Growers and research stations with strawberries in raised greenhouse beds still spray by hand, in hot, humid houses and in protective suits. They need a battery-driven sprayer that drives itself along the paths, finds the crop on both sides and wets it only where leaves are. Bed heights and row spacings differ between houses, so each customer must be able to reset the spray points.

Paths are soft, wet soil. Spray, fertiliser and wash water reach every surface. People share the paths, so the machine must stop on touching a foot or leg before anything hard reaches them. It needs latching stop buttons to ISO 13850 at both ends. A dead machine must still be movable by hand.

The maker is a small sheet-metal and machine shop that builds to order. It has two fitters, a press brake 1.25 m long and €8,000 for special tooling.

| Need | Target or limit |
|---|---|
| Volume | 40 a year |
| Works cost | under €16,000 |
| Liquid carried | 63 kg |
| Spraying | 6 bar, at least 4.5 l/min in all |
| Running | 2 h at 600 W mean, from 48 V |
| Path | 750 mm wide between beds up to 400 mm high |
| Headland for turning | 2.2 m |
| Height | 1.7 m |
| Outermost spray points | 0.75 to 0.9 m from path centre, set while driving |
| Spray heights over that range | three a side, lowest under 0.65 m, highest over 0.95 m |
| Crop detected before spray arrives | 0.7 s |
| Speed | 0.5 m/s alone, 1 m/s with an operator |
| Mean ground pressure, full | 12 kPa |
| Empty mass | 200 kg |
| Filler mouth | below 0.9 m |

**Design reasoning**

**1. What the path and the load demand**

I size the drive for 235 kg: 172 kg empty, from a sum by groups, plus 63 kg of liquid. That is 2,305 N on the soil. Four wheels with 150 x 100 mm contact patches would press with 2,305 / (4 x 0.015) = 38 kPa. Two tracks, 140 mm wide with 900 mm between end wheels, press with 2,305 / (2 x 0.14 x 0.9) = 9.1 kPa. Tracks also turn on the spot, which the headland needs.

The tracks stand 484 mm apart between centres. Deck and bumper are 650 mm wide, which leaves 50 mm a side in the path.

**2. Turning on the spot sizes the drive**

- With a friction of 0.7, a turn takes 0.7 x 2,305 x 0.9 / 4 = 363 N m, or 363 / 0.484 = 750 N at each track. I allow 125 N a side for rolling drag, still to be measured. At the 111 mm pitch radius that is 98 N m per sprocket.
- A 3.18 N m servo motor through a 30:1 hypoid gearbox gives 3.18 x 30 x 0.9, or just over 85 N m, continuously and 170 N m for seconds. The gearbox's lasting rating is 130 N m. Turns are short, so this suffices.
- The hypoid gearbox lets each motor lie lengthwise in the hull. In-line gearmotors lying across would meet in the middle.
- The sprocket moves the track 14 x 50 = 700 mm a turn, so 100 rpm gives 1.17 m/s.

Each motor has a spring-applied brake. A rod takes its hand release up to a lever on the deck, so a dead machine can be pushed.

**3. Keeping the track on its teeth**

At peak torque one strand pulls 170 / 0.111 = 1,530 N. In reverse that strand runs round the idler, which then feels twice as much, about 3,060 N. The idler's spring is pressed 57 mm at 58 N/mm, so it holds 3,300 N and a new track's idler stays put, though only by 8%, so the spring's load must be measured. With the 10 mm of take-up used it holds 47 x 58 = 2,730 N, and the idler gives way at peak torque in reverse: the spring needs a 10 mm packing ring for stretched tracks. The idler has 40 mm of recoil for stones.

This pull would bend the hull's 3 mm walls through the overhung sprockets. A 60 x 3 mm tube therefore joins the two gearboxes into one beam. The shaft runs in two 6205 bearings, 39 mm apart. At the spring's full force the outer one carries 3,300 x 75.5 / 39 = 6.4 kN at rest, against a static rating of about 7.8 kN. Driving forward adds the strand's pull, which makes 8.1 kN in a turn and 9.4 kN at peak torque.

Sprockets, idlers and rollers are machined from acetal, which needs no grease and doesn't rust. Cast wheels would need patterns for 80 sprockets a year.

**4. Tank low, filler forward, electronics high**

The 12 kg battery lies in the hull. The tank stands just above the deck, in a cage of 20 mm square steel tube. A snout brings its filler out ahead of the hood, with the mouth at 784 mm. A tank under the roof would be easier to drain but too high to fill.

The tank is rotationally moulded in HDPE, the one piece worth a mould. A welded plate tank saves the mould, but each one costs hours of seams that chemicals then attack.

The pump stands on a tray above the tank, out of the wash water. It gives 7 l/min at 6 bar. Six nozzles rated 0.6 l/min at 3 bar take 6 x 0.6 x √2 = 5.1 l/min. Each has its own valve, and the surplus returns to stir the tank.

**5. Booms that lean**

The spray points must move while driving. Sliding arms would do it, but residue would jam the slides. I lean each upright outward on a 10 mm pin instead, from 0 to 30 degrees.

- A self-locking actuator needs 313 to 368 mm between its pins, 56 mm of its 100 mm stroke.
- Its lever is shortest at 30 degrees: 84 mm, so 750 N gives 63 N m. A boom weighs about 5.3 kg. Even with all of it at the outermost nozzle, 770 mm out, it would need only 40 N m.
- Three arms on each nozzle boom swing on plates and are locked by screws. Customers reset heights with hand tools, which saves six more drives.

A second pair of booms carries canopy sensors 548 mm ahead of the nozzles. At 0.6 m/s that gives 0.91 s.

Fully leaned out, the booms would sweep 2.33 m in a turn, and the headland has 2.2 m. Before turning there, the controller therefore draws them in to their parked 10 to 13 degrees, where they sweep 1.89 m. At 8 mm/s the actuators' 56 mm take 7 s at most, and the tracks wait until the potentiometers show the booms parked.

**6. Meeting a person**

Self-driving speed is safely limited to 0.6 m/s. The bumper trips after 10 mm. Reaction takes 0.6 x 75 ms = 45 mm, and braking at 0.5 g takes 37 mm. That makes 92 of its 105 mm of give. A folded channel backs it from end to end. Full speed needs an operator's enabling switch.

Stop buttons sit on the rear panel and the hood's front, each on a yellow plate 60 mm across. The grey panel and the blue hood alone would lack the yellow background that ISO 13850 asks for. The plates are glued on, so that no water creeps behind them, and the buttons' heads clamp them. Buttons and bumper all drop a safety relay, which removes torque and opens the main contactor. The brakes then close.

**7. Power and leads**

The 48 V, 30 Ah pack holds 1,440 Wh, and two hours at 600 W take 1,200 Wh. A converter feeds pump, valves and actuators at 24 V. The hood's leads rise through one split gland in the lid and up the tank's front. The booms' leads drop there again from the hood, those of the nozzle booms pass under the tank, and all have slack at the pivots. Hoses leave through a notch in the rear flap.

**8. Making forty a year**

- **Hull, track frames, rails:** laser-cut mild steel, welded and powder-coated. Steel takes the welded bosses and posts.
- **Deck, hood, lid, panels:** folded 5052 aluminium, 1.5 to 2.5 mm, to hold the mass. The longest fold is the deck's 1,050 mm skirt, within the brake.
- **Cage, uprights, arms:** sawn square tube. Bolts through closed tubes clamp on steel spacers, so that walls don't crush.
- **Shafts, hubs, housings, axles:** turned from bar.
- **Pipe holders:** milled; six per machine don't repay a die.
- **Bought:** motors, gearboxes, tracks, actuators, battery, safety parts, lidar, pump, valves and fittings.

**9. Assembly and service**

1. Weld and coat the frames; bolt gearmotors and shaft cartridges to the hull, fit the sprockets, then shim and fit the brace.
2. Build rollers, idler and spring into each track frame, bolt it on and lever the track over with the idler drawn back.
3. Fit the motor driver and rear panel, slide in the battery tray and plug the leads from above.
4. Close the lid; fit front panel, deck and bumper.
5. Bolt on rails and cage, lower in the tank, then add pump tray, shelf, hood and mast.
6. Pin on booms and actuators, add arms and nozzles, lay hoses and leads, and test with water.

The strainer sits behind the rear flap. The battery slides out forward.

**10. Check against the brief**

| Target | Verdict |
|---|---|
| 40 a year | not shown; the processes suit it, with one mould, but the hours per machine must be set against the two fitters' year |
| Works cost | not costed; stock tube, folded sheet, hand-set arms and bought drives serve it; parts and hours must be priced before release |
| Tooling money | not costed; only the tank needs a mould, for which a quote must be had |
| 63 kg liquid | met, 491 x 421 x 309 mm inside hold 63.9 l, and the snout about 5 l more |
| 6 bar, 4.5 l/min | pump has 7 l/min for 5.1; pressure at the far nozzles to be tested |
| 2 h at 600 W, 48 V | met on nominal capacity, 83% used; missed at the usual end of life, when 80% or 1,152 Wh is left, so the pack must grow to at least 1,500 Wh |
| 750 mm path | met, 650 mm without strips on the sides; the room left beside them is still to be checked |
| 2.2 m headland | met, 1.89 m over the sensor arms with the booms parked; fully leaned out they would need 2.33 m, so the controller draws them in before a turn |
| 1.7 m height | met, 1.53 m; about 1.58 m with arms fully raised |
| Reach 0.75 to 0.9 m | met, 0.68 to 1.02 m |
| Spray heights | met over that reach: lowest 0.59 m, highest 1.05 m; at 30 degrees the top nozzle sinks to 0.90 m |
| 0.7 s notice | met, 0.91 s |
| Speeds | met, 0.6 and 1.17 m/s |
| 12 kPa | met on average, 9.1 kPa; peaks under rollers to be tested |
| 200 kg empty | specified at 152 kg, 172 kg by group sum; both pass, to be weighed |
| Filler under 0.9 m | met, 784 mm |
| Contact stop | forward at 0.6 m/s: 92 of 105 mm by calculation, to be tested; at 1.17 m/s: missed, it needs about 240 mm and relies on the operator, so before release the front bumper must have more give than that, and the turning circle must be worked out again with the longer nose; in reverse and at the sides in a turn: missed, there is no bumper |
| Stop buttons, ISO 13850 | one at each end, red on a yellow plate; height missed at the rear, 0.25 m where the standard recommends 0.6 to 1.7 m, so that button must move up to the hood's back; the stop circuit to be tested |
| Movable when dead | levers provided; push force to be tested |
| Spray and wash water | most units in the hull are sealed or potted; the covered bus bar, the filtered fan openings, and the track motors, pump, valve coils and pressure and level sensors, which have no stated sealing, to be tested; so is the coated and plated steel's resistance to fertiliser |
| Hot, humid houses | not shown; the temperatures in hull and hood have to be worked out against the units' limits |

One weak spot I don't accept: nothing soft guards the rear, the sides or the arms, which stand out furthest. Before release the rear needs a bumper, and both sides and the arms with their nozzles need switch strips, with reversing and turning held slow enough to stop within their give. The strips on the sides must fit into the path's 50 mm a side. None of the changes called for before release is in the model yet: it still has the front bumper with 105 mm of give, and lacks the rear bumper and the switch strips.

Nor do I accept the outer shaft bearing. It exceeds its static rating slightly in turns, and reaches 10.9 kN at full recoil, when the spring presses with 5.6 kN, or 12.6 kN if that happens in a turn; the packing ring adds 1.1 kN to both. A cylindrical roller bearing of the same 25 x 52 x 15 mm, rated at about 27 kN, must replace it, of type NJ so that it still keeps the shaft from sliding outward. Large stones must stay rare, and the bearing's life must be tested.

Weak spots I accept:

- A tank lasts 63 / 5.1 = 12 minutes with all nozzles open.
- Drawing the battery means removing bumper and front panel.
- The flap opens only with the nozzle booms leaned out.

design.py (build123d, millimetres) builds the pieces and their assembly, and ends with product, the parts list, where each made piece names the folder of its shop programs. Part 1 of 5:

FILE: design.py
"""Tracked greenhouse sprayer: two nozzle booms behind the tank, two sensor booms ahead of it. It drives toward +y."""

from collections import defaultdict
from contextlib import contextmanager
from math import acos, atan2, cos, degrees, hypot, pi, radians, sin, tan

from build123d import *


RIGHT, AHEAD, UP = Vector(1, 0, 0), Vector(0, 1, 0), Vector(0, 0, 1)
LEFT, BACK, DOWN = -RIGHT, -AHEAD, -UP
SIDES = {"left": -1, "right": 1}
CLEAR = {3: 3.4, 4: 4.5, 5: 5.5, 6: 6.6, 8: 9, 10: 11, 12: 13}  # ISO 273 clearance holes
PITCH = {3: 0.5, 4: 0.7, 5: 0.8, 6: 1, 8: 1.25, 10: 1.5, 12: 1.75}
CLINCH_HOLE = {4: 5.4, 5: 6.4, 6: 8.7}
SPACER = {5: (8, 5.3), 6: (10, 6.3)}  # outside, bore: each bolt through a square tube clamps on one
SPACER_HOLE = {size: d + 0.2 for size, (d, _) in SPACER.items()}
G14, G38, G12 = (13.16, 1.337), (16.66, 1.337), (20.96, 1.814)  # ISO 228 pipe threads: diameter, pitch
M22, M40, BOWL_THREAD, TANK_THREAD = (22, 1), (40, 1.5), (36, 2), (110, 6)
WASHER = {4: (9, 4.3, 0.8), 5: (10, 5.3, 1), 6: (12, 6.4, 1.6), 8: (16, 8.4, 1.6)}  # ISO 7089: outside, bore, thickness
THICK_WASHER, LARGE_WASHER = (15, 5.3, 2), (24, 8.4, 2)  # DIN 7349 M5, ISO 7093 M8
EDGE_BREAK, FINGER_D = 0.3, 12  # what is too large to tumble is brushed: sheet on both faces while it is flat, tube at its ends; hands meet no sharp edge, and the powder holds


def corners(x, y):
    return [(i * x, j * y) for i in (-1, 1) for j in (-1, 1)]


def circle_of(count, diameter, start=0):
    return [(diameter / 2 * cos(radians(start + 360 * k / count)), diameter / 2 * sin(radians(start + 360 * k / count))) for k in range(count)]


# ---------------------------------------------------------------- tracks
TRACK_X, TRACK_W, AXLE_Z = 242, 140, 130
TRACK_PITCH, TRACK_LINKS, TEETH = 50, 50, 14
TRACK_IN_R, TRACK_OUT_R = 106, 122
PITCH_R = TEETH * TRACK_PITCH / (2 * pi)
WHEELBASE = (TRACK_LINKS - TEETH) * TRACK_PITCH / 2
SPROCKET_Y = -440
IDLER_Y = SPROCKET_Y + WHEELBASE
TREAD_PHASE = -14  # first tread bar, along the cords from under the sprocket
DRIVE_LUG_X, DRIVE_LUG_W, DRIVE_LUG_H, DRIVE_LUG_ROOT = 27, 14, 18, 28  # two rows inside the track: they take the drive and guide the wheels
LUG_ANGLE, TOOTH_ANGLE, FLANK_PLAY, DRIVE_LUG_FILLET, TOOTH_FILLET = 30, 25, 1, 5, 3  # a lug tapers more than its gap, so that its tip swings in freely
SPROCKET_W, SPROCKET_BAND, SPROCKET_WEB = 100, 36, (-5, 10)  # a drum: a plain band runs between the rows of lugs, with teeth on either side
SPROCKET_DISH_R, SPROCKET_HOLES, SPROCKET_HOLE_D = TRACK_IN_R - DRIVE_LUG_H, circle_of(6, 132), 25  # soil falls through between the teeth
HUB_PILOT, HUB_SLEEVE, HUB_FLANGE, HUB_L = 45, 38, 88, 37
HUB_FLANGE_Z = (12, 22)
HUB_SCREWS, LIMITER_D = circle_of(6, 70, 30), 13  # each screw clamps a steel bush in the sprocket's web; the six grip with 380 N m, and bear on the acetal with 4 MPa at peak
SHAFT_D, SHAFT_SEAT, SHAFT_END, SHAFT_COLLAR = 25, 25.01, 24.98, 31  # 6205 seats k6, ends g6
SHAFT_X = (75, 251)
BIG_BEARING, SMALL_BEARING = (25, 52, 15), (15, 35, 11)  # 6205 and 6202, sealed on both sides
BEARING_X = (159, 198)
KEY_W, KEY_H, KEY_SUNK, KEY_L, KEY_X = 8, 7, 4, 32, (112, 232)  # DIN 6885 A 8 x 7
KEYWAY_R = 15.8
HOUSING_X = (153, 223)
HOUSING_D, HOUSING_FLANGE, HOUSING_FLANGE_T, HOUSING_PILOT, HOUSING_RIB = 66, 108, 10, 62, 47
SEAL_D, SEAL_T = 52, 7  # DIN 3760, 38 x 52 x 7
HOUSING_SEAT, HOUSING_SCREWS = 52.015, circle_of(4, 85, 45)  # 6205 seat H7: the outer rings slide in
CIRCLIP_D, CIRCLIP_GROOVE = 55, 2.15  # DIN 472, 52
GEARBOX_W, GEARBOX_NOSE, HYPOID_OFFSET, RATIO = 92, 102, 20, 30
BRACE_D, BRACE_WALL, BRACE_FLANGE, BRACE_T = 60, 3, 84, 8  # it makes one beam of both gearboxes, so that the tracks' pull can't bend the hull's walls
BRACE_SHIM = 1  # chosen from 0.5, 1 and 1.5 to suit the hull's width
MOTOR_SIZE, MOTOR_L, BRAKE_L, ENCODER_L = 80, 120, 50, 25  # 80 frame: spigot 70, shaft 19
CAM_ALONG, CAM_H, CAM_SOCKET = MOTOR_L + 36, (30, 44, 62), 16  # the brake's hand release: its place, and its foot, collar and top above the motor's axis
RELEASE_D, RELEASE_L, RELEASE_PIN, RELEASE_PIN_END = 10, 126, (4, 20), 8  # a rod takes it up to a lever on the deck, under the tank
LEVER_L, LEVER_HUB = 65, (20, 18)
MOTOR_SCREWS = circle_of(4, 90, 45)
FRAME_W, FRAME_T, FRAME_Y, FRAME_Z = 112, 2.5, (-290, 495), (50, 165)  # track frame
FRAME_WINDOWS = [(-232, 133, 62, 30), (-85, 128, 110, 36), (127, 125, 90, 36), (240, 125, 90, 36)]  # in its walls: middle, length, height
FRAME_TOP_WINDOWS, FRAME_TOP_WINDOW = (-225, -120, -15), (56, 85)
FRAME_NOSE, AXLE_SHIM = 25, 0.5  # each axle goes in with 1 of play, which two slotted shims take up
MOUNT_Y, MOUNT_Z, MOUNT_W, MOUNT_T, MOUNT_END = (-172, 2, 335), (88, 198), 40, 6, 16  # the hangers that carry it
FRAME_MOUNTS = [(y, z) for y in MOUNT_Y for z in MOUNT_Z]
BOSS_D, BOSS_PILOT = 28, 20
ROLLER_D, ROLLER_W, ROLLER_WAIST, ROLLER_GROOVE, WHEEL_BORE = 80, 100, 40, 2 * DRIVE_LUG_X + DRIVE_LUG_W + 4, 24
ROLLER_Y = [-260 + 175 * k for k in range(4)]
ROLLER_Z = AXLE_Z - TRACK_IN_R + ROLLER_D / 2
WHEEL_SEAT, AXLE_SEAT, AXLE_COLLAR, AXLE_THREAD = 34.84, 14.98, 20, 20  # 6202: the acetal grips it up to 55 C; its standing inner ring slides on g6
AXLE_WAIST = (14, 60)  # between a roller's bearings: diameter, length
END_FLOAT = 0.25  # on either side of each inner ring, for the acetal's growth
IDLER_RIM, IDLER_HUB_D, IDLER_HUB_W = SPROCKET_BAND, 60, 50  # its rim runs between the rows of lugs
IDLER_HOLES, IDLER_HOLE_D = circle_of(12, 160, 15) + circle_of(6, 100), 25
IDLER_TRAVEL, TAKE_UP, SLIDER_D = 40, 10, 14  # recoil, and the way forward as the track stretches
FORK_W, FORK_T, FORK_H, YOKE_T, YOKE_Y = 102, 5, 36, 12, 335
BULKHEAD_Y, BULKHEAD_T, TENSION_ROD_L = 59, 10, 360
SPRING_D, SPRING_WIRE, SPRING_COILS, SPRING_FREE = 58, 10, 16, 317  # 58 N/mm, 3280 N as fitted; at peak torque both strands pull 3050 N
SEAT_D, SEAT_T, SEAT_NOSE = 60, 3, 85  # the long noses keep the spring straight
SPRING_L = YOKE_Y - BULKHEAD_Y - BULKHEAD_T - 2 * SEAT_T

# ---------------------------------------------------------------- hull and deck
HULL_X, HULL_Y, HULL_Z, HULL_T, HULL_LIP = 160, 525, (65, 280), 3, 30
WALL_X = HULL_X - HULL_T
FLOOR_Z = HULL_Z[0] + HULL_T
MOTOR_X = WALL_X - GEARBOX_W / 2
MOTOR_FACE = Vector(0, SPROCKET_Y + GEARBOX_NOSE, AXLE_Z + HYPOID_OFFSET)
RELEASES = {name: (side * MOTOR_X, MOTOR_FACE.Y + CAM_ALONG) for name, side in SIDES.items()}
PANEL_T, PANEL_CREASE_Z, PANEL_TOP_Y, PANEL_CHAMFER, PANEL_LIP_Y = 2, 205, 410, 23, 462
SLOPE = Plane((0, -HULL_Y, PANEL_CREASE_Z), x_dir=RIGHT, z_dir=(0, PANEL_CREASE_Z - HULL_Z[1], HULL_Y - PANEL_TOP_Y))
CONTROL_X, CONTROL_V, CONTROL_HOLE = 66, 86, 22.3  # IEC 60947-5-1 panel holes
STOP_PLATE = (60, CONTROL_HOLE, 1)  # the yellow ground behind each stop button: outside, bore, thickness
TIE_SCREWS, TIE_W, TIE_T = [(-108, 119), (108, 119)], 22, 5
LIP_SCREWS = [(-40, -480), (40, -480)]
FAN_X, FAN_Z, FAN_SIZE, FAN_T, FILTER_T = 80, 146, 60, 10, 5
FAN_SCREWS = corners(25, 25)  # 60 mm fan
GRILLE_RINGS, GRILLE_SLOT = [8 + 4.5 * k for k in range(5)], 2.4
LID_T, LID_Y, LID_SKIRT, LID_SCREW_X, LIP_Y = 1.5, 420, 12, 142, 405  # it laps over the walls and the end panels
LID_SEAL, PANEL_SHORT = (2 * HULL_X, 8, 5), 6  # each end panel stops short of the lid, and its edge presses a third of the way into a seal
LID_SCREWS = [(i * LID_SCREW_X, y) for i in (-1, 1) for y in (-385, 0, 385)]
FLOOR_UNITS = {"Motor driver": ((0, -265), 130, 190, 50, corners(55, 87))}  # centre, length, width, height, screws
DRAWER_UNITS = {  # the switchgear stands ahead of the battery, with the fuses foremost
    name: ((x, y), length, width, height, [(0, 7 - width / 2), (0, width / 2 - 7)]) for y, row in (
        (275, (("Safety relay", -100, 56, 114, 35), ("Logic converter", -39, 58, 78, 24), ("Pump converter", 34, 80, 110, 39), ("Contactor", 103, 50, 96, 58))),
        (395, (("Fuse box", -98, 60, 96, 35), ("Charge fuse holder", -47, 32, 96, 26), ("Minus bar", -15, 22, 96, 20), ("Branch fuse holder", 17, 32, 96, 26),
               ("Fuse holder", 54, 32, 96, 26), ("Precharger", 103, 40, 90, 20))),
    ) for name, x, length, width, height in row
}
SUPPLY_D = 10  # flexible cable 2 x 4 mm2
TRUNK, TRUNK_LEADS = (-100, 170), {  # up through the lid: diameter, place in the gland
    "24 V": (SUPPLY_D, (7, 0)), "12 V": (5, (-1, 10)), "bus": (5, (-1, -10)), "stop": (5, (-9, 4.5)), "enable": (5, (-9, -4.5))}
UNIT_FOOT_T, UNIT_FOOT, PLUG_H = 3, 15, 8
BATTERY, BATTERY_Y, BATTERY_PAD, BATTERY_PAD_X, BATTERY_LIFT = (210, 300, 150), 25, (40, 280, 5), 60, 3.5  # the straps press it into its foam
STRAP_T, STRAP_W, STRAP_STUD_X, STRAP_Y = 1.5, 30, 119, (BATTERY_Y - 90, BATTERY_Y + 90)
DRAWER_X, DRAWER_Y, DRAWER_T = 131, (-145, 468), 3  # the tray on which battery and switchgear slide out at the front
DRAWER_EAR, DRAWER_GRIP = (152, 40), (140, 48)  # half width and length of its rear ears; width and height of its handle
DRAWER_WINDOW = (60, 250)  # under the battery, between its pads
DRAWER_SCREWS, DRAWER_STOPS = ([(i * x, 454) for i in (-1, 1)] for x in (100, 138))
RUNNER, KEEPER, KEEPER_GAP = (25, 640, 3), (22, 590, 2), 1  # it slides on two strips, and its ears run under two more
BUFFER_D, BUFFER_H = 15, 15
BATTERY_BUFFERS = [(x, BATTERY_Y + y) for x, y in corners(85, (BATTERY[1] + BUFFER_D) / 2)]
LOOM_Y, LOOM_Z = (-100, 130), 245  # saddles on the walls carry the leads past the battery
COWL_X, COWL_Y, COWL_H, COWL_FOOT, COWL_T = 145, 560, 68, 22, 2  # it shields the vents
COWL_SCREWS = corners(130, 47)
# The bumper is as wide as the deck, and low enough to meet a toe cap. It trips in 10, and from the safely limited 0.6 m/s the robot stops
# in 82 more (75 ms, then 0.5 g on a wet floor): 92 of its 105 of give
BUMPER, BUMPER_Z, BUMPER_NOSE = (650, 150, 120), 105, 12
BUMPER_LEAD_X, BUMPER_PLUG = -122, (-95, 25)
BUMPER_GAP, BUMPER_T, BUMPER_LIP = 45, 3, 40  # a channel backs it from end to end, this far from the tracks at full take-up
BUMPER_Y = IDLER_Y + TAKE_UP + AXLE_Z + BUMPER_GAP
BUMPER_SCREWS, BUMPER_WINDOWS, BUMPER_WINDOW = corners(295, 35), (-215, -38, 38, 215), (60, 70)
CLEAT, CLEAT_SCREWS, CLEAT_BOLT_Y, CLEAT_PITCH = (38, 42, 104), corners(134, 35), BUMPER_Y - 28, 40  # foot, leg, height; one shape serves both sides
HORN_Y, HORN_Z = CLEAT_BOLT_Y + 15, (BUMPER_Z - 12, BUMPER_Z + CLEAT_PITCH + 12)  # the hull's walls run on through the front panel to carry it
HORN_BOLTS, TOW_EYE = [(CLEAT_BOLT_Y, BUMPER_Z + k * CLEAT_PITCH) for k in range(2)], (22, (582, sum(HORN_Z) / 2))
DECK_X, DECK_Y, DECK_Z, DECK_T, DECK_SKIRT, DECK_CORNER = 325, 550, 300, 2.5, 62, 25
DECK_NOTCH = (140, 75, 128)  # half widths at its mouth and its root, depth
BEARER_Y, BEARER_W, BEARER_L, BEARER_SINK = 275, 40, 624, 13.5
BEARER_T = DECK_Z - DECK_T - HULL_Z[1] - LID_T

# ---------------------------------------------------------------- booms
BOOM_X, BOOM_Y, PIVOT_Z = 265, 295, 426
BOOM_TILT = {"left nozzle": 11, "right nozzle": 10, "left sensor": 11, "right sensor": 13}
BOOM_RANGE = (0, 30)
RAIL_T, RAIL_X, RAIL_Y, RAIL_BOLT_X, RAIL_BOLT_Y = 4, 311, (252, 355), 298, 340
RAIL_Z = DECK_Z + RAIL_T
POST, SLIM, POST_H = 25, 20, 80
WALL = {20: 1.5, 25: 2, 30: 2, 35: 2}  # square tubes
POST_HOLES = (22, 67)
CAP_T, FORK_SIZE, CHEEK_T, FORK_GAP = 6, 35, 4, 27.8
GUSSET = (50, 78)
BLOCK_S, KNUCKLE_S = (-14, 24), 37  # places along an upright count from its pivot
SEAM_S, TOP_S, SEAM_BOLT_S, SPINE_S = (563, 774), 860, (534, 750), (478, 845)
SEAM_GAP, DRAIN, TUBE_PLUG = 1.5, (7, 5), (3, 12)  # the bolts alone place the three lengths; height and size of the drain at the foot; the plug's head and stem
LUG_S, LUG_U, LUG_SLEEVE, LUG_BOLT_S = 162, -40, (140, 196), 185
ARM_U, ARM_TAIL, GUIDE_R, GUIDE_W = 34, 12, 15, 6
ARM_S = {"low": 273, "middle": 628, "top": 834}
ROSETTE_R, ARM_RANGE = 23, (-5, 45)
ROSETTE_T, ROSETTE_ROOT, ROSETTE_LAP = 8, 36, 20  # each plate laps over its upright's far face
SHORT_ARM, LONG_ARM, SENSOR_ARM = 205, 400, 415
HOLDER_PITCH, DOME_A, HANGER_A = 40, 280, 370
SHORT_HOLES, LONG_STATIONS = [105 + 20 * k for k in range(5)], (345, 355)
STATIONS = {  # slope of the arm, place of the nozzle along it, lean of the valve
    "left low": (11, 165, 3), "left middle": (13, 145, 7), "left top": (12, LONG_STATIONS[1], 8),
    "right low": (20, 125, 13), "right middle": (9, 165, 16), "right top": (12, LONG_STATIONS[0], 9),
}
SENSOR_ARM_SLOPE, HANGER_L = 11, 125
HOLDER_FOOT, HOLDER_BODY, HOLDER_FRONT, HOLDER_FILLET = (56, 20, 10), (34, 30), 41, 6.5
PIPE_D, PIPE_Y, PIPE_H, ELBOW_D, ELBOW_REACH, SOCKET = 17, -24, (-30, 77), 25, 22, 11
DROP_Y, EXTENSION_L, VALVE_L, COIL_X, BARB_L = 22, 40, 40, 30, 38
ACTUATOR_PIN, EYE_W, EAR_T, EAR_GAP, EAR_R = (44, 333), 20, 3, 21, 10
PIVOT_HOLE, EYE_HOLE = 10.2, 8.2
ACTUATOR_L, ACTUATOR_SHUT, ROD_D = 253, 275, 20

# ---------------------------------------------------------------- tank, cage and hood
TANK, TANK_Z, TANK_WALL, TANK_CORNER = (500, 430, 318), 430, 4.5, 12
SNOUT, SNOUT_Y, SNOUT_DEPTH = 200, 420, (88, 188)  # it brings the filler out ahead of the hood
NECK, NECK_H, NECK_HOLE, BASKET_SEAT = (0, 345), 36, 106, 32
SUMP_D, SUMP_H = (80, 62), 14
OUTLET, RETURN, LEVEL, TANK_PORT = (188, -120), (-195, 60), (-195, 140), 24
WELD_BOSS_H = 18
TANK_GAP, CAGE_PAD, TANK_PAD, TANK_PAD_X = 4, (16, 270, 6), (20, 200, 25), 160  # foam between tank and cage, squeezed by a third
RING_X, RING_Y, RING_Z = TANK[0] / 2 + TANK_GAP + SLIM / 2, TANK[1] / 2 + TANK_GAP + SLIM / 2, 750
LEG_X, FOOT_T, FOOT_W, FRAME_BOLT_X = 120, 6, 30, 187
TRAY_T, TRAY_Y, TRAY_LIP, TRAY_BOLT_Y = 2, (-56, 210), 12, (-30, 180)
PUMP, PUMP_AXIS, PUMP_PORT, PUMP_SCREWS = (10, 112), 56, (55, -52), corners(50, 30)
MANIFOLD, MANIFOLD_AT, GALLERY = (184, 45, 35), (22, -18), (-5, 17)
MANIFOLD_OUTLETS = [27 + 26 * k for k in range(6)]
MANIFOLD_TOP, MANIFOLD_SCREWS, G14_CORE = (MANIFOLD_OUTLETS[1], MANIFOLD_OUTLETS[4]), [(14, 15), (170, 15)], 11.8
STRAINER, STRAINER_DROP, STRAINER_REACH, STRAINER_SCREWS = (60, -170), 22, 30, [(0, -14), (0, 14)]  # it hangs under the shelf, just behind the flap
HOOD_X, HOOD_Y, CREASE_Z, SKIRT_H, HOOD_T = 296, 265, 945, 215, 1.5
ROOF_X, ROOF_Y, ROOF_H, ROOF_T = 250, 218, 305, 2
SIDE_LEAN, END_LEAN = degrees(atan2(HOOD_X - ROOF_X, ROOF_H)), degrees(atan2(HOOD_Y - ROOF_Y, ROOF_H))
END_L = hypot(HOOD_Y - ROOF_Y, ROOF_H)
END = Plane((0, -HOOD_Y, 0), x_dir=RIGHT, z_dir=(0, -ROOF_H, HOOD_Y - ROOF_Y))  # the sloping rear face, from the crease
SIDE = Plane((HOOD_X, 0, 0), x_dir=BACK, z_dir=(-ROOF_H, 0, ROOF_X - HOOD_X))  # the sloping side, its normal inward
END_SCREWS = [(i * (HOOD_X - 13 - (HOOD_X - ROOF_X) * v / END_L), v) for i in (-1, 1) for v in range(15, 300, 93)]
ROOF_SCREWS = [(i * (ROOF_X - 14), y) for i in (-1, 1) for y in (-170, 0, 170)]
HOOD_FLANGE, FLAP_FLANGE, FLAP_GAP, FLAP_NOTCH = 22, 32, 3.5, (165, 91)
KNOB_Y, KNOB_Z, SKIRT_PLAY = 245, {-1: -181, 1: -109}, WASHER[5][2]  # flap and front clear the sides by a nylon washer
FRONT_STOP = (-215, -85)
HINGE_X, HINGE_L, HINGE_AXIS = (-260, 0, 260), 40, (-HOOD_Y - 3.2, -FLAP_GAP / 2)
SHELF_Z, SHELF_T, SHELF_Y, SHELF_BOLT_Y = 940, 2, 259, 150
SIDE_SCREWS = [(y, -20) for y in (-180, 0, 180)]
SHELF_UNITS = {
    "Computer": ((-60, -130), 180, 160, 55, corners(70, 73)),
    "Inertial unit": ((-200, -130), 45, 75, 25, [(0, -30), (0, 30)]),
    "Radio receiver": ((170, -130), 50, 80, 20, [(0, -33), (0, 33)]),
}
SHELF_GROMMETS = {"board bus": (-178, 165), "drive bus": (-205, 195), "supply": (-232, 165), "enable": (-232, 222)}  # the leads of computer and receiver
UNITS = {**FLOOR_UNITS, **DRAWER_UNITS, **SHELF_UNITS}
BOARD, BOARD_RADIUS, BOARD_AT, BOARD_LIFT = (190, 120, 1.6), 3, (0, 60), 11
BOARD_SCREWS = [(x, y) for x in (-90, 0, 90) for y in (-55, 55)] + [(-54, 10), (54, 10)]
BOARD_PLUGS = {  # keyed upright headers: what each serves, and its middle
    **{f"valve {k + 1}": (x, 51) for k, x in enumerate((-74, -56, -38, 38, 56, 74))},
    **{f"actuator {k + 1}": (x, 22) for k, x in enumerate((-72, -36, 36, 72))},
    **{f"range {k + 1}": (x, -52) for k, x in enumerate((-42, -26, 42, 58))},
    "pump": (19, 50), "supply": (-19, 50), "pressure": (26, -52), "level": (74, -52),
    "bus": (-74, -52),  # of a series and a pin count of its own, so that no other lead fits it
}
BOX, BOX_AT, BOX_WALL, BOX_LID_H = (300, 210, 60), (0, 90), 3, 24  # the board's sealed box
BOX_WINDOW = (170, 130)  # in the shelf, under the box
BOX_FEET, BOX_SCREWS, GASKET_T, GASKET_GAP = corners(110, 113), corners(141, 96), 3, 2
ENTRY, ENTRY_Y, ENTRY_PITCH = (262, 30, 8), 175, 12  # in the box's floor; it parts along its holes, so that leads go in with their plugs on
ENTRY_SCREWS, ENTRY_WINDOW = [(-125, 0), (125, 0)], (234, 18)
ENTRY_X = {name: ENTRY_PITCH * (k - len(BOARD_PLUGS) // 2) for k, name in enumerate(sorted(BOARD_PLUGS, key=BOARD_PLUGS.get))}
LEAD_D, ENTRY_LEADS = 4, {"supply": SUPPLY_D, "pump": 6, "bus": 5, **{f"actuator {k + 1}": 5 for k in range(4)}}
GROMMET_HOLE = 20  # a plug passes it, and the slit grommet follows
MAST, MAST_Y, MAST_H, MAST_FOOT, MAST_FOOT_T = 35, 100, 108, 84, 4
MAST_SCREWS, BEAM_SCREWS, BEAM_W = corners(29, 15), [(-195, 0), (195, 0)], 60
SEAT_H, SEAT_W, BRACKET_T, MAST_STRAP_T, CLAMP_X, CLAMP_DROP = 120, 70, 3, 6, 27, 26
LIDAR_D, LIDAR_H, LIDAR_SCREWS = 100, (19, 57, 76), [(i * 27, y) for i in (-1, 1) for y in (-4, 28)]
ROOF_GROMMETS = {"lidar": (205, -50), "camera": (-35, 150), "aerial": (-36, 180)}
AERIAL_DROP = (-38, 155)  # this lead passes the lidar's window behind the camera's, 35 degrees off the way ahead
CAMERA, CAMERA_NECK = (64, 40, 36), 22

BASE = (Align.CENTER, Align.CENTER, Align.MIN)
CUT = Mode.SUBTRACT


# ================================================================ features
def boss(d, length, way, *spots, mode=Mode.ADD):
    """Round stubs that start at the spots and run along way."""
    with Locations(*(Plane(Vector(spot), z_dir=way) for spot in spots)):
        Cylinder(d / 2, length, align=BASE, mode=mode)


def drill(d, depth, way, *spots):
    boss(d, depth, way, *spots, mode=CUT)


def blind(d, depth, way, *spots):
    """Holes that end in the drill's point."""
    drill(d, depth, way, *spots)
    with Locations(*(Plane(Vector(spot) + way * depth, z_dir=way) for spot in spots)):
        Cone(d / 2, 0, d / 2 / tan(radians(59)), align=BASE, mode=CUT)


def tap(size, depth, way, *spots):
    """Blind tapped holes: the core drill goes four pitches deeper."""
    drill(size, depth, way, *spots)
    blind(round(size - PITCH[size] + 0.01, 1), depth + 4 * PITCH[size], way, *spots)


def block(x, y, z, mode=Mode.ADD):
    """A box between two values on each axis."""
    with Locations((sum(x) / 2, sum(y) / 2, sum(z) / 2)):
        Box(abs(x[1] - x[0]), abs(y[1] - y[0]), abs(z[1] - z[0]), mode=mode)


def hexagon(flats, z0, z1, mode=Mode.ADD):
    with BuildSketch(Plane.XY.offset(z0)) as outline:
        RegularPolygon(flats / 2, 6, major_radius=False)
    extrude(outline.sketch, amount=z1 - z0, mode=mode)


def spin(profile):
    """Revolves a list of (radius, z) about Z."""
    with BuildSketch(Plane.XZ) as half:
        outline(profile)
    revolve(half.sketch, Axis.Z)


def outline(points, mode=Mode.ADD):
    add(Face(Wire.make_polygon([Vector(p) for p in points])), mode=mode)


def circles(d, spots):
    with Locations(*spots):
        Circle(d / 2, mode=CUT)


def round_off(sketch, radius, spots):
    fillet([sketch.vertices().sort_by_distance(Vector(spot))[0] for spot in spots], radius)


def bent(points, thick, radius):
    """The section of a folded sheet: one face runs along the points, and the metal lies to their left."""
    face_side = [Vector(p) for p in points]
    ways = [(b - a).normalized() for a, b in zip(face_side, face_side[1:])]
    lefts = [UP.cross(way) for way in ways]
    mitres = [lefts[0], *((a + b) / (1 + a.dot(b)) for a, b in zip(lefts, lefts[1:])), lefts[-1]]
    back_side = [p + mitre * thick for p, mitre in zip(face_side, mitres)]
    section = Face(Wire.make_polygon(face_side + back_side[::-1]))
    for k in range(1, len(points) - 1):
        outer, inner = (face_side[k], back_side[k])[:: 1 if ways[k - 1].cross(ways[k]).Z > 0 else -1]
        for corner, r in ((outer, radius + thick), (inner, radius)):
            section = section.fillet_2d(r, [section.vertices().sort_by_distance(corner)[0]])
    add(section)


def panel(plane, points, thick):
    with BuildSketch(plane) as flat:
        outline(points)
    extrude(flat.sketch, amount=thick, dir=plane.z_dir)


def flange(plane, a, b, angle, thick, length, taper=0):
    """An edge flange from a to b of a panel that lies to the left of them. It folds toward the plane's normal, with an inside radius of one thickness."""
    a, b = plane.from_local_coords(Vector(a)), plane.from_local_coords(Vector(b))
    edge, width = (b - a).normalized(), (b - a).length
    crease = Axis(a + plane.z_dir * 2 * thick, -edge)
    revolve(Face(Wire.make_polygon([a, b, b + plane.z_dir * thick, a + plane.z_dir * thick])), crease, angle)
    leg = Plane(crease.position + (-plane.z_dir * 2 * thick).rotate(Axis((0, 0, 0), -edge), angle) + edge * width, x_dir=-edge, z_dir=plane.z_dir.rotate(Axis((0, 0, 0), -edge), angle))
    panel(leg, [(0, 0), (width, 0), (width - taper, length), (taper, length)], thick)


def setback(angle, thick):
    """From a folded sheet's sharp outer corner to where its bend begins."""
    return 2 * thick * tan(radians(angle / 2))


def cut_edges(sheet, thick):
    """Both sides of a sheet's outline and of the cut-outs that a finger enters, each with the normals of the two faces that meet at its start."""
    beside = defaultdict(list)
    for face in sheet.faces():
        for edge in face.edges():
            beside[edge].append(face)
    normals = {edge: [face.normal_at(edge @ 0) for face in faces] for edge, faces in beside.items()
               if abs(edge.length - thick) > 0.01 and not (edge.is_closed and 2 * edge.radius < FINGER_D)}
    return {edge: (a, b) for edge, (a, b) in normals.items() if a.get_angle(b) > 60}


def break_edges(sheet, size, thick):
    if size:
        chamfer(list(cut_edges(sheet, thick)), size)


def break_flanged_edges(sheet, size, thick):
    """The same where flanges taper, or are narrower than their panel: a wedge runs along each edge."""
    wedges = []
    for edge, (a, b) in cut_edges(sheet, thick).items() if size else ():
        start = edge @ 0
        section = Face(Wire.make_polygon([start + way * size for way in (a - b * 2, b - a * 2, a + b)]))
        if edge.geom_type == GeomType.LINE:
            wedges.append(Solid.extrude(section, edge @ 1 - start))
        else:
            wedges.append(Solid.revolve(section, degrees(edge.length / edge.radius), Axis(edge.arc_center, (start - edge.arc_center).cross(edge % 0))))
    if wedges:
        add(wedges, mode=CUT)


def turned(profile):
    with BuildPart() as part:
        spin(profile)
    return part.part


def ring(outside, bore, height):
    return turned([(bore / 2, 0), (outside / 2, 0), (outside / 2, height), (bore / 2, height)])


def tube(size, length, across_y=(), across_x=(), open_ends=False):
    """Square tube along Z from 0, with holes (z, diameter) through both walls; a second diameter opens the first wall for a spacer."""
    wall = WALL[size]
    with BuildPart() as part:
        with BuildSketch():
            RectangleRounded(size, size, wall + 0.5)
            RectangleRounded(size - 2 * wall, size - 2 * wall, 0.5, mode=CUT)
        extrude(amount=length)
        if open_ends:
            chamfer(part.faces().filter_by(Axis.Z).edges(), EDGE_BREAK)
        for holes, way in ((across_y, AHEAD), (across_x, RIGHT)):
            for z, *diameters in holes:
                for d, depth in zip(diameters, (size, size / 2)):
                    drill(d, depth, way, UP * z - way * size / 2)
    return part.part


def spaced(z, size):
    """A tube's hole for a bolt whose spacer goes in through one wall and bears on the other."""
    return z, CLEAR[size], SPACER_HOLE[size]


def flat_bar(length, width, thick, holes=(), corner=0):
    """A rectangular plate on z = 0, with holes (diameter, spots)."""
    with BuildPart() as part:
        with BuildSketch():
            RectangleRounded(length, width, corner) if corner else Rectangle(length, width)
            for d, spots in holes:
                circles(d, spots)
        extrude(amount=thick)
    return part.part


def shifted(centre, spots):
    return [(centre[0] + x, centre[1] + y) for x, y in spots]


def at_z(z, spots):
    return [Vector(x, y, z) for x, y in spots]


def on(plane, spots, lift=0):
    return [plane.from_local_coords(Vector(x, y, lift)) for x, y in spots]


def unit_screws(units):
    return [spot for centre, *_, screws in units.values() for spot in shifted(centre, screws)]


# ================================================================ hull and deck
def make_hull(edge_break=EDGE_BREAK):
    low, high = HULL_Z
    nose = HULL_Y - PANEL_T - 0.3
    rise = (high - PANEL_CREASE_Z) / (HULL_Y - PANEL_TOP_Y)
    under_slope = lambda y: PANEL_CREASE_Z - 3 + (HULL_Y - y) * rise
    foot, neck = low + 2 * HULL_T + 1, high - 2 * HULL_T - 1
    half = [(nose - 26, low), (nose - 26, foot), (nose - 16, foot), (nose, foot + 16), (nose, under_slope(nose)),
            (HULL_Y - (neck - under_slope(HULL_Y)) / rise, neck), (LIP_Y, neck), (LIP_Y, high)]
    horn = [(nose, HORN_Z[0]), (HORN_Y, HORN_Z[0]), (HORN_Y, HORN_Z[1]), (nose, HORN_Z[1])]
    with BuildPart() as hull:
        with BuildSketch(Plane.XZ):
            bent([(HULL_LIP - HULL_X, high), (-HULL_X, high), (-HULL_X, low), (HULL_X, low), (HULL_X, high), (HULL_X - HULL_LIP, high)], HULL_T, HULL_T)
        extrude(amount=HORN_Y + 1, both=True)
        with BuildSketch(Plane.YZ) as wall:
            outline(half[:4] + horn + half[4:] + [(-y, z) for y, z in half[::-1]])
            round_off(wall, 8, horn[1:3])
            round_off(wall, 1.5, horn[::3])
            circles(CLEAR[8], HORN_BOLTS)
            circles(TOW_EYE[0], [TOW_EYE[1]])
            circles(HOUSING_PILOT + 0.4, [(SPROCKET_Y, AXLE_Z)])
            circles(CLEAR[8], shifted((SPROCKET_Y, AXLE_Z), HOUSING_SCREWS))
            circles(BOSS_PILOT + 0.2, FRAME_MOUNTS)
        extrude(amount=HULL_X + 1, both=True, mode=Mode.INTERSECT)
        drill(CLINCH_HOLE[6], HULL_T, DOWN, *at_z(high, LID_SCREWS + corners(LID_SCREW_X, BEARER_Y)))
        drill(CLINCH_HOLE[5], HULL_T, UP, *at_z(low, corners(*LIP_SCREWS[1])))
        drill(4, HULL_T, UP, *at_z(low, unit_screws(FLOOR_UNITS)))
        drill(CLINCH_HOLE[6], HULL_T, UP, *at_z(low, DRAWER_SCREWS + DRAWER_STOPS))
        break_edges(hull, edge_break, HULL_T)
    return hull.part


def end_panel():
    """What the hull's two end panels share: slope, upright face, chamfer and a lip under the floor."""
    under = HULL_Z[0] - PANEL_T
    top = Vector(0, -PANEL_TOP_Y, HULL_Z[1]) - SLOPE.y_dir * PANEL_SHORT
    with BuildSketch(Plane.YZ) as section:
        bent([(top.Y, top.Z), (-HULL_Y, PANEL_CREASE_Z), (-HULL_Y, under + PANEL_CHAMFER), (PANEL_CHAMFER - HULL_Y, under), (-PANEL_LIP_Y, under)], PANEL_T, PANEL_T)
    extrude(section.sketch, amount=HULL_X, both=True)
    drill(CLEAR[5], PANEL_T, -SLOPE.z_dir, *on(SLOPE, TIE_SCREWS))
    drill(CLEAR[5] + 0.5, PANEL_T, UP, *at_z(under, LIP_SCREWS))


def make_rear_panel(edge_break=EDGE_BREAK):
    with BuildSketch() as grille:
        for r in GRILLE_RINGS:
            add(Circle(r + GRILLE_SLOT / 2, mode=Mode.PRIVATE) - Circle(r - GRILLE_SLOT / 2, mode=Mode.PRIVATE))
        for angle in (45, -45):
            Rectangle(FAN_SIZE, PANEL_T, rotation=angle, mode=CUT)
        with Locations(*FAN_SCREWS):
            Circle(CLEAR[4] / 2)
    with BuildPart() as rear:
        end_panel()
        drill(CONTROL_HOLE, PANEL_T, -SLOPE.z_dir, *on(SLOPE, [(i * CONTROL_X, CONTROL_V) for i in (-1, 0, 1)]))
        with BuildSketch(Plane.XZ.offset(HULL_Y)):
            with Locations((-FAN_X, FAN_Z), (FAN_X, FAN_Z)):
                add(grille.sketch)
        extrude(amount=-PANEL_T, mode=CUT)
        break_edges(rear, edge_break, PANEL_T)
    return rear.part


def make_front_panel(edge_break=EDGE_BREAK):
    with BuildPart() as front:
        end_panel()
        with BuildSketch(Plane.XZ.offset(HULL_Y)):  # the fans' air leaves here
            with Locations((0, FAN_Z)), GridLocations(14, 0, 15, 1):
                SlotOverall(60, 5, rotation=90)
            with Locations(*shifted((0, FAN_Z), COWL_SCREWS)):
                Circle(CLEAR[5] / 2)
            with Locations((-BUMPER_LEAD_X, FAN_Z)):
                Circle(GROMMET_HOLE / 2)
            with Locations((-HULL_X, sum(HORN_Z) / 2), (HULL_X, sum(HORN_Z) / 2)):
                Rectangle(2 * (HULL_T + 1), HORN_Z[1] - HORN_Z[0] + 4)
        extrude(amount=-PANEL_T, mode=CUT)
        break_edges(front, edge_break, PANEL_T)
    return front.part


def make_front_cowl(edge_break=EDGE_BREAK):
    z, toe, face = COWL_H / 2, COWL_H / 2 + COWL_FOOT, COWL_Y - COWL_T
    with BuildPart() as cowl:
        with BuildSketch(Plane.YZ):
            bent([(HULL_Y, toe), (HULL_Y, z), (face, z), (face, -z), (HULL_Y, -z), (HULL_Y, -toe)], COWL_T, COWL_T)
        extrude(amount=COWL_X, both=True)
        drill(CLEAR[5] + 0.5, COWL_T, AHEAD, *[(x, HULL_Y, sz) for x, sz in COWL_SCREWS])
        drill(GROMMET_HOLE, COWL_T, AHEAD, (BUMPER_LEAD_X, face, 0))
        break_edges(cowl, edge_break, COWL_T)
    return cowl.part


def make_bumper_beam(edge_break=EDGE_BREAK):
    width, _, height = BUMPER
    x, z = width / 2, height / 2 + 0.5 - BUMPER_T
    web = Plane((0, 0, 0), x_dir=LEFT, z_dir=AHEAD)
    with BuildPart() as beam:
        panel(web, [(-x, -z), (x, -z), (x, z), (-x, z)], BUMPER_T)
        for i in (-1, 1):
            flange(web, (i * x, i * z), (-i * x, i * z), 90, BUMPER_T, BUMPER_LIP - 2 * BUMPER_T, taper=10)
        drill(CLEAR[6] + 0.9, BUMPER_T, AHEAD, *[(sx, 0, sz) for sx, sz in BUMPER_SCREWS + CLEAT_SCREWS])
        drill(GROMMET_HOLE, BUMPER_T, AHEAD, (BUMPER_PLUG[0], 0, BUMPER_PLUG[1]))
        with BuildSketch(web):
            with Locations(*[(wx, 0) for wx in BUMPER_WINDOWS]):
                RectangleRounded(*BUMPER_WINDOW, 15)
        extrude(amount=BUMPER_T, mode=CUT)
        break_flanged_edges(beam, edge_break, BUMPER_T)
    return beam.part


def make_bumper_cleat():
    """Its slots take up the hull's width."""
    foot, leg, height = CLEAT
    with BuildPart() as cleat:
        with BuildSketch():
            bent([(0, -leg), (0, 0), (-foot, 0)], BUMPER_T, BUMPER_T)
        extrude(amount=height / 2, both=True)
        drill(CLEAR[8] + 0.5, BUMPER_T, LEFT, *[(0, CLEAT_BOLT_Y - BUMPER_Y, k * CLEAT_PITCH) for k in (-1, 0, 1)])
        with BuildSketch(Plane.XZ):
            with Locations(*[(x - WALL_X, z) for x, z in CLEAT_SCREWS if x > 0]):
                SlotCenterToCenter(3, CLEAR[6] + 0.4)
        extrude(amount=BUMPER_T, mode=CUT)
    return cleat.part


def make_hull_tie():
    return flat_bar(2 * WALL_X, TIE_W, TIE_T, [(5, [(x, 0) for x, _ in TIE_SCREWS])])


BOSS_L = TRACK_X - FRAME_W / 2 - MOUNT_T - HULL_X
BOSS_PROFILE = [(5, -HULL_T), (BOSS_PILOT / 2 - 0.5, -HULL_T), (BOSS_PILOT / 2, 0.5 - HULL_T), (BOSS_PILOT / 2, 0), (BOSS_D / 2, 0),
                (BOSS_D / 2, BOSS_L - 0.5), (BOSS_D / 2 - 0.5, BOSS_L), (5, BOSS_L)]


def make_frame_boss():
    return turned(BOSS_PROFILE)


def make_hull_lid(edge_break=EDGE_BREAK):
    x = HULL_X + 1
    with BuildPart() as lid:
        with BuildSketch(Plane.XZ):
            bent([(-x, -LID_SKIRT), (-x, 0), (x, 0), (x, -LID_SKIRT)], LID_T, LID_T)
        extrude(amount=LID_Y, both=True)
        drill(CLEAR[6], LID_T, UP, *LID_SCREWS, *corners(LID_SCREW_X, BEARER_Y))
        drill(M40[0] + 0.4, LID_T, UP, TRUNK)
        drill(GROMMET_HOLE, LID_T, UP, *RELEASES.values())
        break_edges(lid, edge_break, LID_T)
    return lid.part


def make_tray_keeper():
    return flat_bar(*KEEPER)


STRAP_STUDS = [(i * STRAP_STUD_X, y) for i in (-1, 1) for y in STRAP_Y]


def make_battery_tray(edge_break=EDGE_BREAK):
    (rear, front), (ear_x, ear_l), (grip_w, grip_h) = DRAWER_Y, DRAWER_EAR, DRAWER_GRIP
    half = [(ear_x - 6, rear), (ear_x, rear + 6), (ear_x, rear + ear_l), (DRAWER_X, rear + ear_l), (DRAWER_X, front)]
    with BuildPart() as tray:
        with BuildSketch() as plan:
            outline(half + [(-x, y) for x, y in half[::-1]])
            round_off(plan, 8, [(-DRAWER_X, front), (DRAWER_X, front)])
            circles(CLEAR[6] + 0.9, DRAWER_SCREWS)
            circles(6, STRAP_STUDS)
            circles(4, unit_screws(DRAWER_UNITS) + BATTERY_BUFFERS)
            with Locations((0, BATTERY_Y)):
                RectangleRounded(*DRAWER_WINDOW, 15, mode=CUT)
        extrude(amount=DRAWER_T)
        flange(Plane.XY, (grip_w / 2, front), (-grip_w / 2, front), 90, DRAWER_T, grip_h, taper=8)
        with BuildSketch(Plane.XZ.offset(-front)):
            with Locations((0, grip_h - 17)):
                SlotOverall(grip_w - 44, 25)
        extrude(amount=-2 * DRAWER_T, mode=CUT)
        break_flanged_edges(tray, edge_break, DRAWER_T)
    return tray.part


def make_battery_strap():
    x, top, toe = BATTERY[0] / 2 + 0.3, BATTERY_LIFT + BATTERY[2], STRAP_STUD_X + 10
    with BuildPart() as strap:
        with BuildSketch(Plane.XZ):
            bent([(-toe, 0), (-x, 0), (-x, top), (x, top), (x, 0), (toe, 0)], STRAP_T, STRAP_T)
        extrude(amount=STRAP_W / 2, both=True)
        drill(CLEAR[6] + 0.9, STRAP_T, UP, (-STRAP_STUD_X, 0, 0), (STRAP_STUD_X, 0, 0))
    return strap.part


def make_deck_bearer():
    with BuildPart() as bearer:
        Box(BEARER_L, BEARER_W, BEARER_T, align=BASE)
        drill(8, BEARER_T, UP, *[(i * x, 0, 0) for i in (-1, 1) for x in (LEG_X, RAIL_BOLT_X)])
        with Locations((-LID_SCREW_X, 0, BEARER_T), (LID_SCREW_X, 0, BEARER_T)):
            CounterSinkHole(CLEAR[6] / 2, BEARER_SINK / 2, counter_sink_angle=90)
    return bearer.part


RAIL_HOLES = [(i * x, -y) for i in (-1, 1) for x, y in ((LEG_X, BEARER_Y), (RAIL_BOLT_X, BEARER_Y), (RAIL_BOLT_X, RAIL_BOLT_Y))]


def make_deck(edge_break=EDGE_BREAK):
    x, skirt_y = DECK_X - 2 * DECK_T, DECK_Y - DECK_CORNER
    mouth, root, depth = DECK_NOTCH
    notch = [(-mouth, -DECK_Y), (-root, depth - DECK_Y), (root, depth - DECK_Y), (mouth, -DECK_Y)]
    top = Plane((0, 0, 0), x_dir=RIGHT, z_dir=DOWN)
    heads = on(SLOPE, TIE_SCREWS)
    with BuildPart() as deck:
        with BuildSketch() as plan:
            RectangleRounded(2 * x, 2 * DECK_Y, DECK_CORNER)
            outline(notch, CUT)
            round_off(plan, 12, notch)
            circles(CLEAR[8] + 0.5, RAIL_HOLES + [(hx, -hy) for hx, hy in RAIL_HOLES])
            circles(56, [TRUNK])
            circles(RELEASE_D + 6, RELEASES.values())
            circles(16, [(p.X, -p.Y - (DECK_Z - DECK_T / 2 - p.Z) * SLOPE.z_dir.Y / SLOPE.z_dir.Z) for p in heads])  # for the front panel's screws
        extrude(amount=-DECK_T)
        for i in (-1, 1):
            flange(top, (i * x, -i * skirt_y), (i * x, i * skirt_y), 90, DECK_T, DECK_SKIRT - 2 * DECK_T, taper=8)
        break_flanged_edges(deck, edge_break, DECK_T)
    return deck.part


# ================================================================ track drive
SHAFT_L = SHAFT_X[1] - SHAFT_X[0]
SHAFT_SEATS = [(x - SHAFT_X[0], x - SHAFT_X[0] + BIG_BEARING[2]) for x in BEARING_X]
SHAFT_KEYS = [x - SHAFT_X[0] for x in KEY_X]
SHAFT_THREAD = 24
SHAFT_PROFILE = [(0, 0), (SHAFT_END / 2 - 1, 0), (SHAFT_END / 2, 1), (SHAFT_END / 2, SHAFT_SEATS[0][0] - 1), (SHAFT_SEAT / 2, SHAFT_SEATS[0][0]),
                 (SHAFT_SEAT / 2, SHAFT_SEATS[0][1]), (SHAFT_COLLAR / 2, SHAFT_SEATS[0][1]), (SHAFT_COLLAR / 2, SHAFT_SEATS[1][0]), (SHAFT_SEAT / 2, SHAFT_SEATS[1][0]),
                 (SHAFT_SEAT / 2, SHAFT_SEATS[1][1]), (SHAFT_END / 2, SHAFT_SEATS[1][1] + 1), (SHAFT_END / 2, SHAFT_L - 1), (SHAFT_END / 2 - 1, SHAFT_L), (0, SHAFT_L)]


def make_drive_shaft():
    with BuildPart() as shaft:
        spin(SHAFT_PROFILE)
        with BuildSketch(Plane.YZ.offset(SHAFT_D / 2 - KEY_SUNK)):
            with Locations(*[(0, z) for z in SHAFT_KEYS]):
                SlotOverall(KEY_L, KEY_W, rotation=90)
        extrude(amount=KEY_H, mode=CUT)
        tap(10, SHAFT_THREAD, DOWN, (0, 0, SHAFT_L))
    return shaft.part


HOUSING_Z = [x - HULL_X for x in HOUSING_X]  # from the hull's wall
HOUSING_SHOULDER = BEARING_X[1] + BIG_BEARING[2] - HULL_X
CIRCLIP_Z = BEARING_X[0] - HULL_X
HOUSING_OUTSIDE = [(HOUSING_PILOT / 2 - 0.5, HOUSING_Z[0]), (HOUSING_PILOT / 2, HOUSING_Z[0] + 0.5), (HOUSING_PILOT / 2, 0), (HOUSING_FLANGE / 2, 0),
                   (HOUSING_FLANGE / 2, HOUSING_FLANGE_T - 0.5), (HOUSING_FLANGE / 2 - 0.5, HOUSING_FLANGE_T), (HOUSING_D / 2, HOUSING_FLANGE_T),
                   (HOUSING_D / 2, HOUSING_Z[1] - 1), (HOUSING_D / 2 - 1, HOUSING_Z[1])]
HOUSING_INSIDE = [(HOUSING_SEAT / 2 + 0.7, HOUSING_Z[0]), (HOUSING_SEAT / 2, HOUSING_Z[0] + 0.7), (HOUSING_SEAT / 2, HOUSING_SHOULDER),
                  (HOUSING_RIB / 2, HOUSING_SHOULDER), (HOUSING_RIB / 2, HOUSING_Z[1] - SEAL_T), (SEAL_D / 2, HOUSING_Z[1] - SEAL_T),
                  (SEAL_D / 2, HOUSING_Z[1] - 0.7), (SEAL_D / 2 + 0.7, HOUSING_Z[1])]


def make_bearing_housing():
    with BuildPart() as housing:
        spin(HOUSING_OUTSIDE + HOUSING_INSIDE[::-1])
        drill(CIRCLIP_D, CIRCLIP_GROOVE, DOWN, (0, 0, CIRCLIP_Z))
        drill(CLEAR[8], HOUSING_FLANGE_T, UP, *HOUSING_SCREWS)
    return housing.part

HUB_X = TRACK_X + SPROCKET_WEB[0] - HUB_FLANGE_Z[1]
HUB_OUTSIDE = [(HUB_SLEEVE / 2 - 0.6, 0), (HUB_SLEEVE / 2, 1.5), (HUB_SLEEVE / 2, HUB_FLANGE_Z[0]), (HUB_FLANGE / 2, HUB_FLANGE_Z[0]), (HUB_FLANGE / 2, HUB_FLANGE_Z[1]),
               (HUB_PILOT / 2, HUB_FLANGE_Z[1]), (HUB_PILOT / 2, HUB_L - 1), (HUB_PILOT / 2 - 1, HUB_L)]
HUB_INSIDE = [(SHAFT_D / 2 + 0.5, 0), (SHAFT_D / 2, 0.5), (SHAFT_D / 2, HUB_L - 0.5), (SHAFT_D / 2 + 0.5, HUB_L)]


def make_sprocket_hub():
    with BuildPart() as hub:
        spin(HUB_OUTSIDE + HUB_INSIDE[::-1])
        block((0, KEYWAY_R), (-KEY_W / 2, KEY_W / 2), (0, HUB_L), CUT)
        drill(8, HUB_FLANGE_Z[1] - HUB_FLANGE_Z[0], UP, *at_z(HUB_FLANGE_Z[0], HUB_SCREWS))
    return hub.part


SHIM = (32, SHAFT_D + 0.1, HUB_X - BEARING_X[1] - BIG_BEARING[2])  # between the hub and its bearing's inner ring


def make_shim_ring():
    return ring(*SHIM)


def lug_flank(r):
    """Half the width of a drive lug at r from its wheel's axis."""
    return DRIVE_LUG_ROOT / 2 - (TRACK_IN_R - r) * tan(radians(LUG_ANGLE))


def gap_flank(r):
    """Half the width of the gap between two teeth at r from the sprocket's axis."""
    return DRIVE_LUG_ROOT / 2 + FLANK_PLAY - (TRACK_IN_R - r) * tan(radians(TOOTH_ANGLE))


def sprocket_dish(out):
    """From one of the sprocket's faces in to its web."""
    face, web = out * SPROCKET_W / 2, SPROCKET_WEB[out > 0]
    return [(SPROCKET_DISH_R, face), (SPROCKET_DISH_R, web + 4 * out), (SPROCKET_DISH_R - 4, web), (SPROCKET_BORE / 2 + 0.5, web), (SPROCKET_BORE / 2, web - 0.5 * out)]


SPROCKET_BORE = HUB_PILOT + 0.3
SPROCKET_RIM = [(TRACK_IN_R - 2, SPROCKET_W / 2), (TRACK_IN_R, SPROCKET_W / 2 - 2)]


def tooth_gap():
    """What is cut away for one lug, about +X, with the rounded corners of the two teeth beside it."""
    inner, outer = SPROCKET_DISH_R - 2, TRACK_IN_R + 2
    with BuildSketch() as teeth:
        Circle(TRACK_IN_R)
        outline([(r, i * gap_flank(r)) for r, i in ((inner, -1), (outer, -1), (outer, 1), (inner, 1))], CUT)
        round_off(teeth, TOOTH_FILLET, [(TRACK_IN_R, i * gap_flank(TRACK_IN_R)) for i in (-1, 1)])
    with BuildSketch() as gap:
        with Locations((TRACK_IN_R, 0)):
            Rectangle(2 * DRIVE_LUG_H + 10, TRACK_PITCH - 10)
        add(teeth.sketch, mode=CUT)
    return gap.sketch


def make_sprocket():
    gap = tooth_gap()
    with BuildPart() as sprocket:
        spin(sprocket_dish(1)[::-1] + both_ends(SPROCKET_RIM) + sprocket_dish(-1))
        for out in (-1, 1):
            with BuildSketch(Plane.XY.offset(out * SPROCKET_BAND / 2)):
                with PolarLocations(0, TEETH, 180 / TEETH):
                    add(gap)
            extrude(amount=out * SPROCKET_W / 2, mode=CUT)
        for d, spots in ((LIMITER_D, HUB_SCREWS), (SPROCKET_HOLE_D, SPROCKET_HOLES)):
            drill(d, SPROCKET_WEB[1] - SPROCKET_WEB[0], UP, *at_z(SPROCKET_WEB[0], spots))
    return sprocket.part


RELEASE_PROFILE = [(0, 0), (RELEASE_D / 2 - 1, 0), (RELEASE_D / 2, 1), (RELEASE_D / 2, RELEASE_L - 1), (RELEASE_D / 2 - 1, RELEASE_L), (0, RELEASE_L)]
RELEASE_PINS = (RELEASE_PIN_END, RELEASE_L - RELEASE_PIN_END)


def make_release_rod():
    with BuildPart() as rod:
        spin(RELEASE_PROFILE)
        drill(RELEASE_PIN[0], RELEASE_D, RIGHT, *[(-RELEASE_D / 2, 0, z) for z in RELEASE_PINS])
    return rod.part


BRACE_L = 2 * (WALL_X - GEARBOX_W - BRACE_T) - BRACE_SHIM


def make_gearbox_brace():
    return ring(BRACE_D, BRACE_D - 2 * BRACE_WALL, BRACE_L)


def brace_plate(thick):
    return flat_bar(BRACE_FLANGE, BRACE_FLANGE, thick, [(CLEAR[8] + 0.5, HOUSING_SCREWS), (BRACE_D - 10, [(0, 0)])], corner=12)


def make_brace_flange():
    return brace_plate(BRACE_T)


def make_brace_shim():
    return brace_plate(BRACE_SHIM)
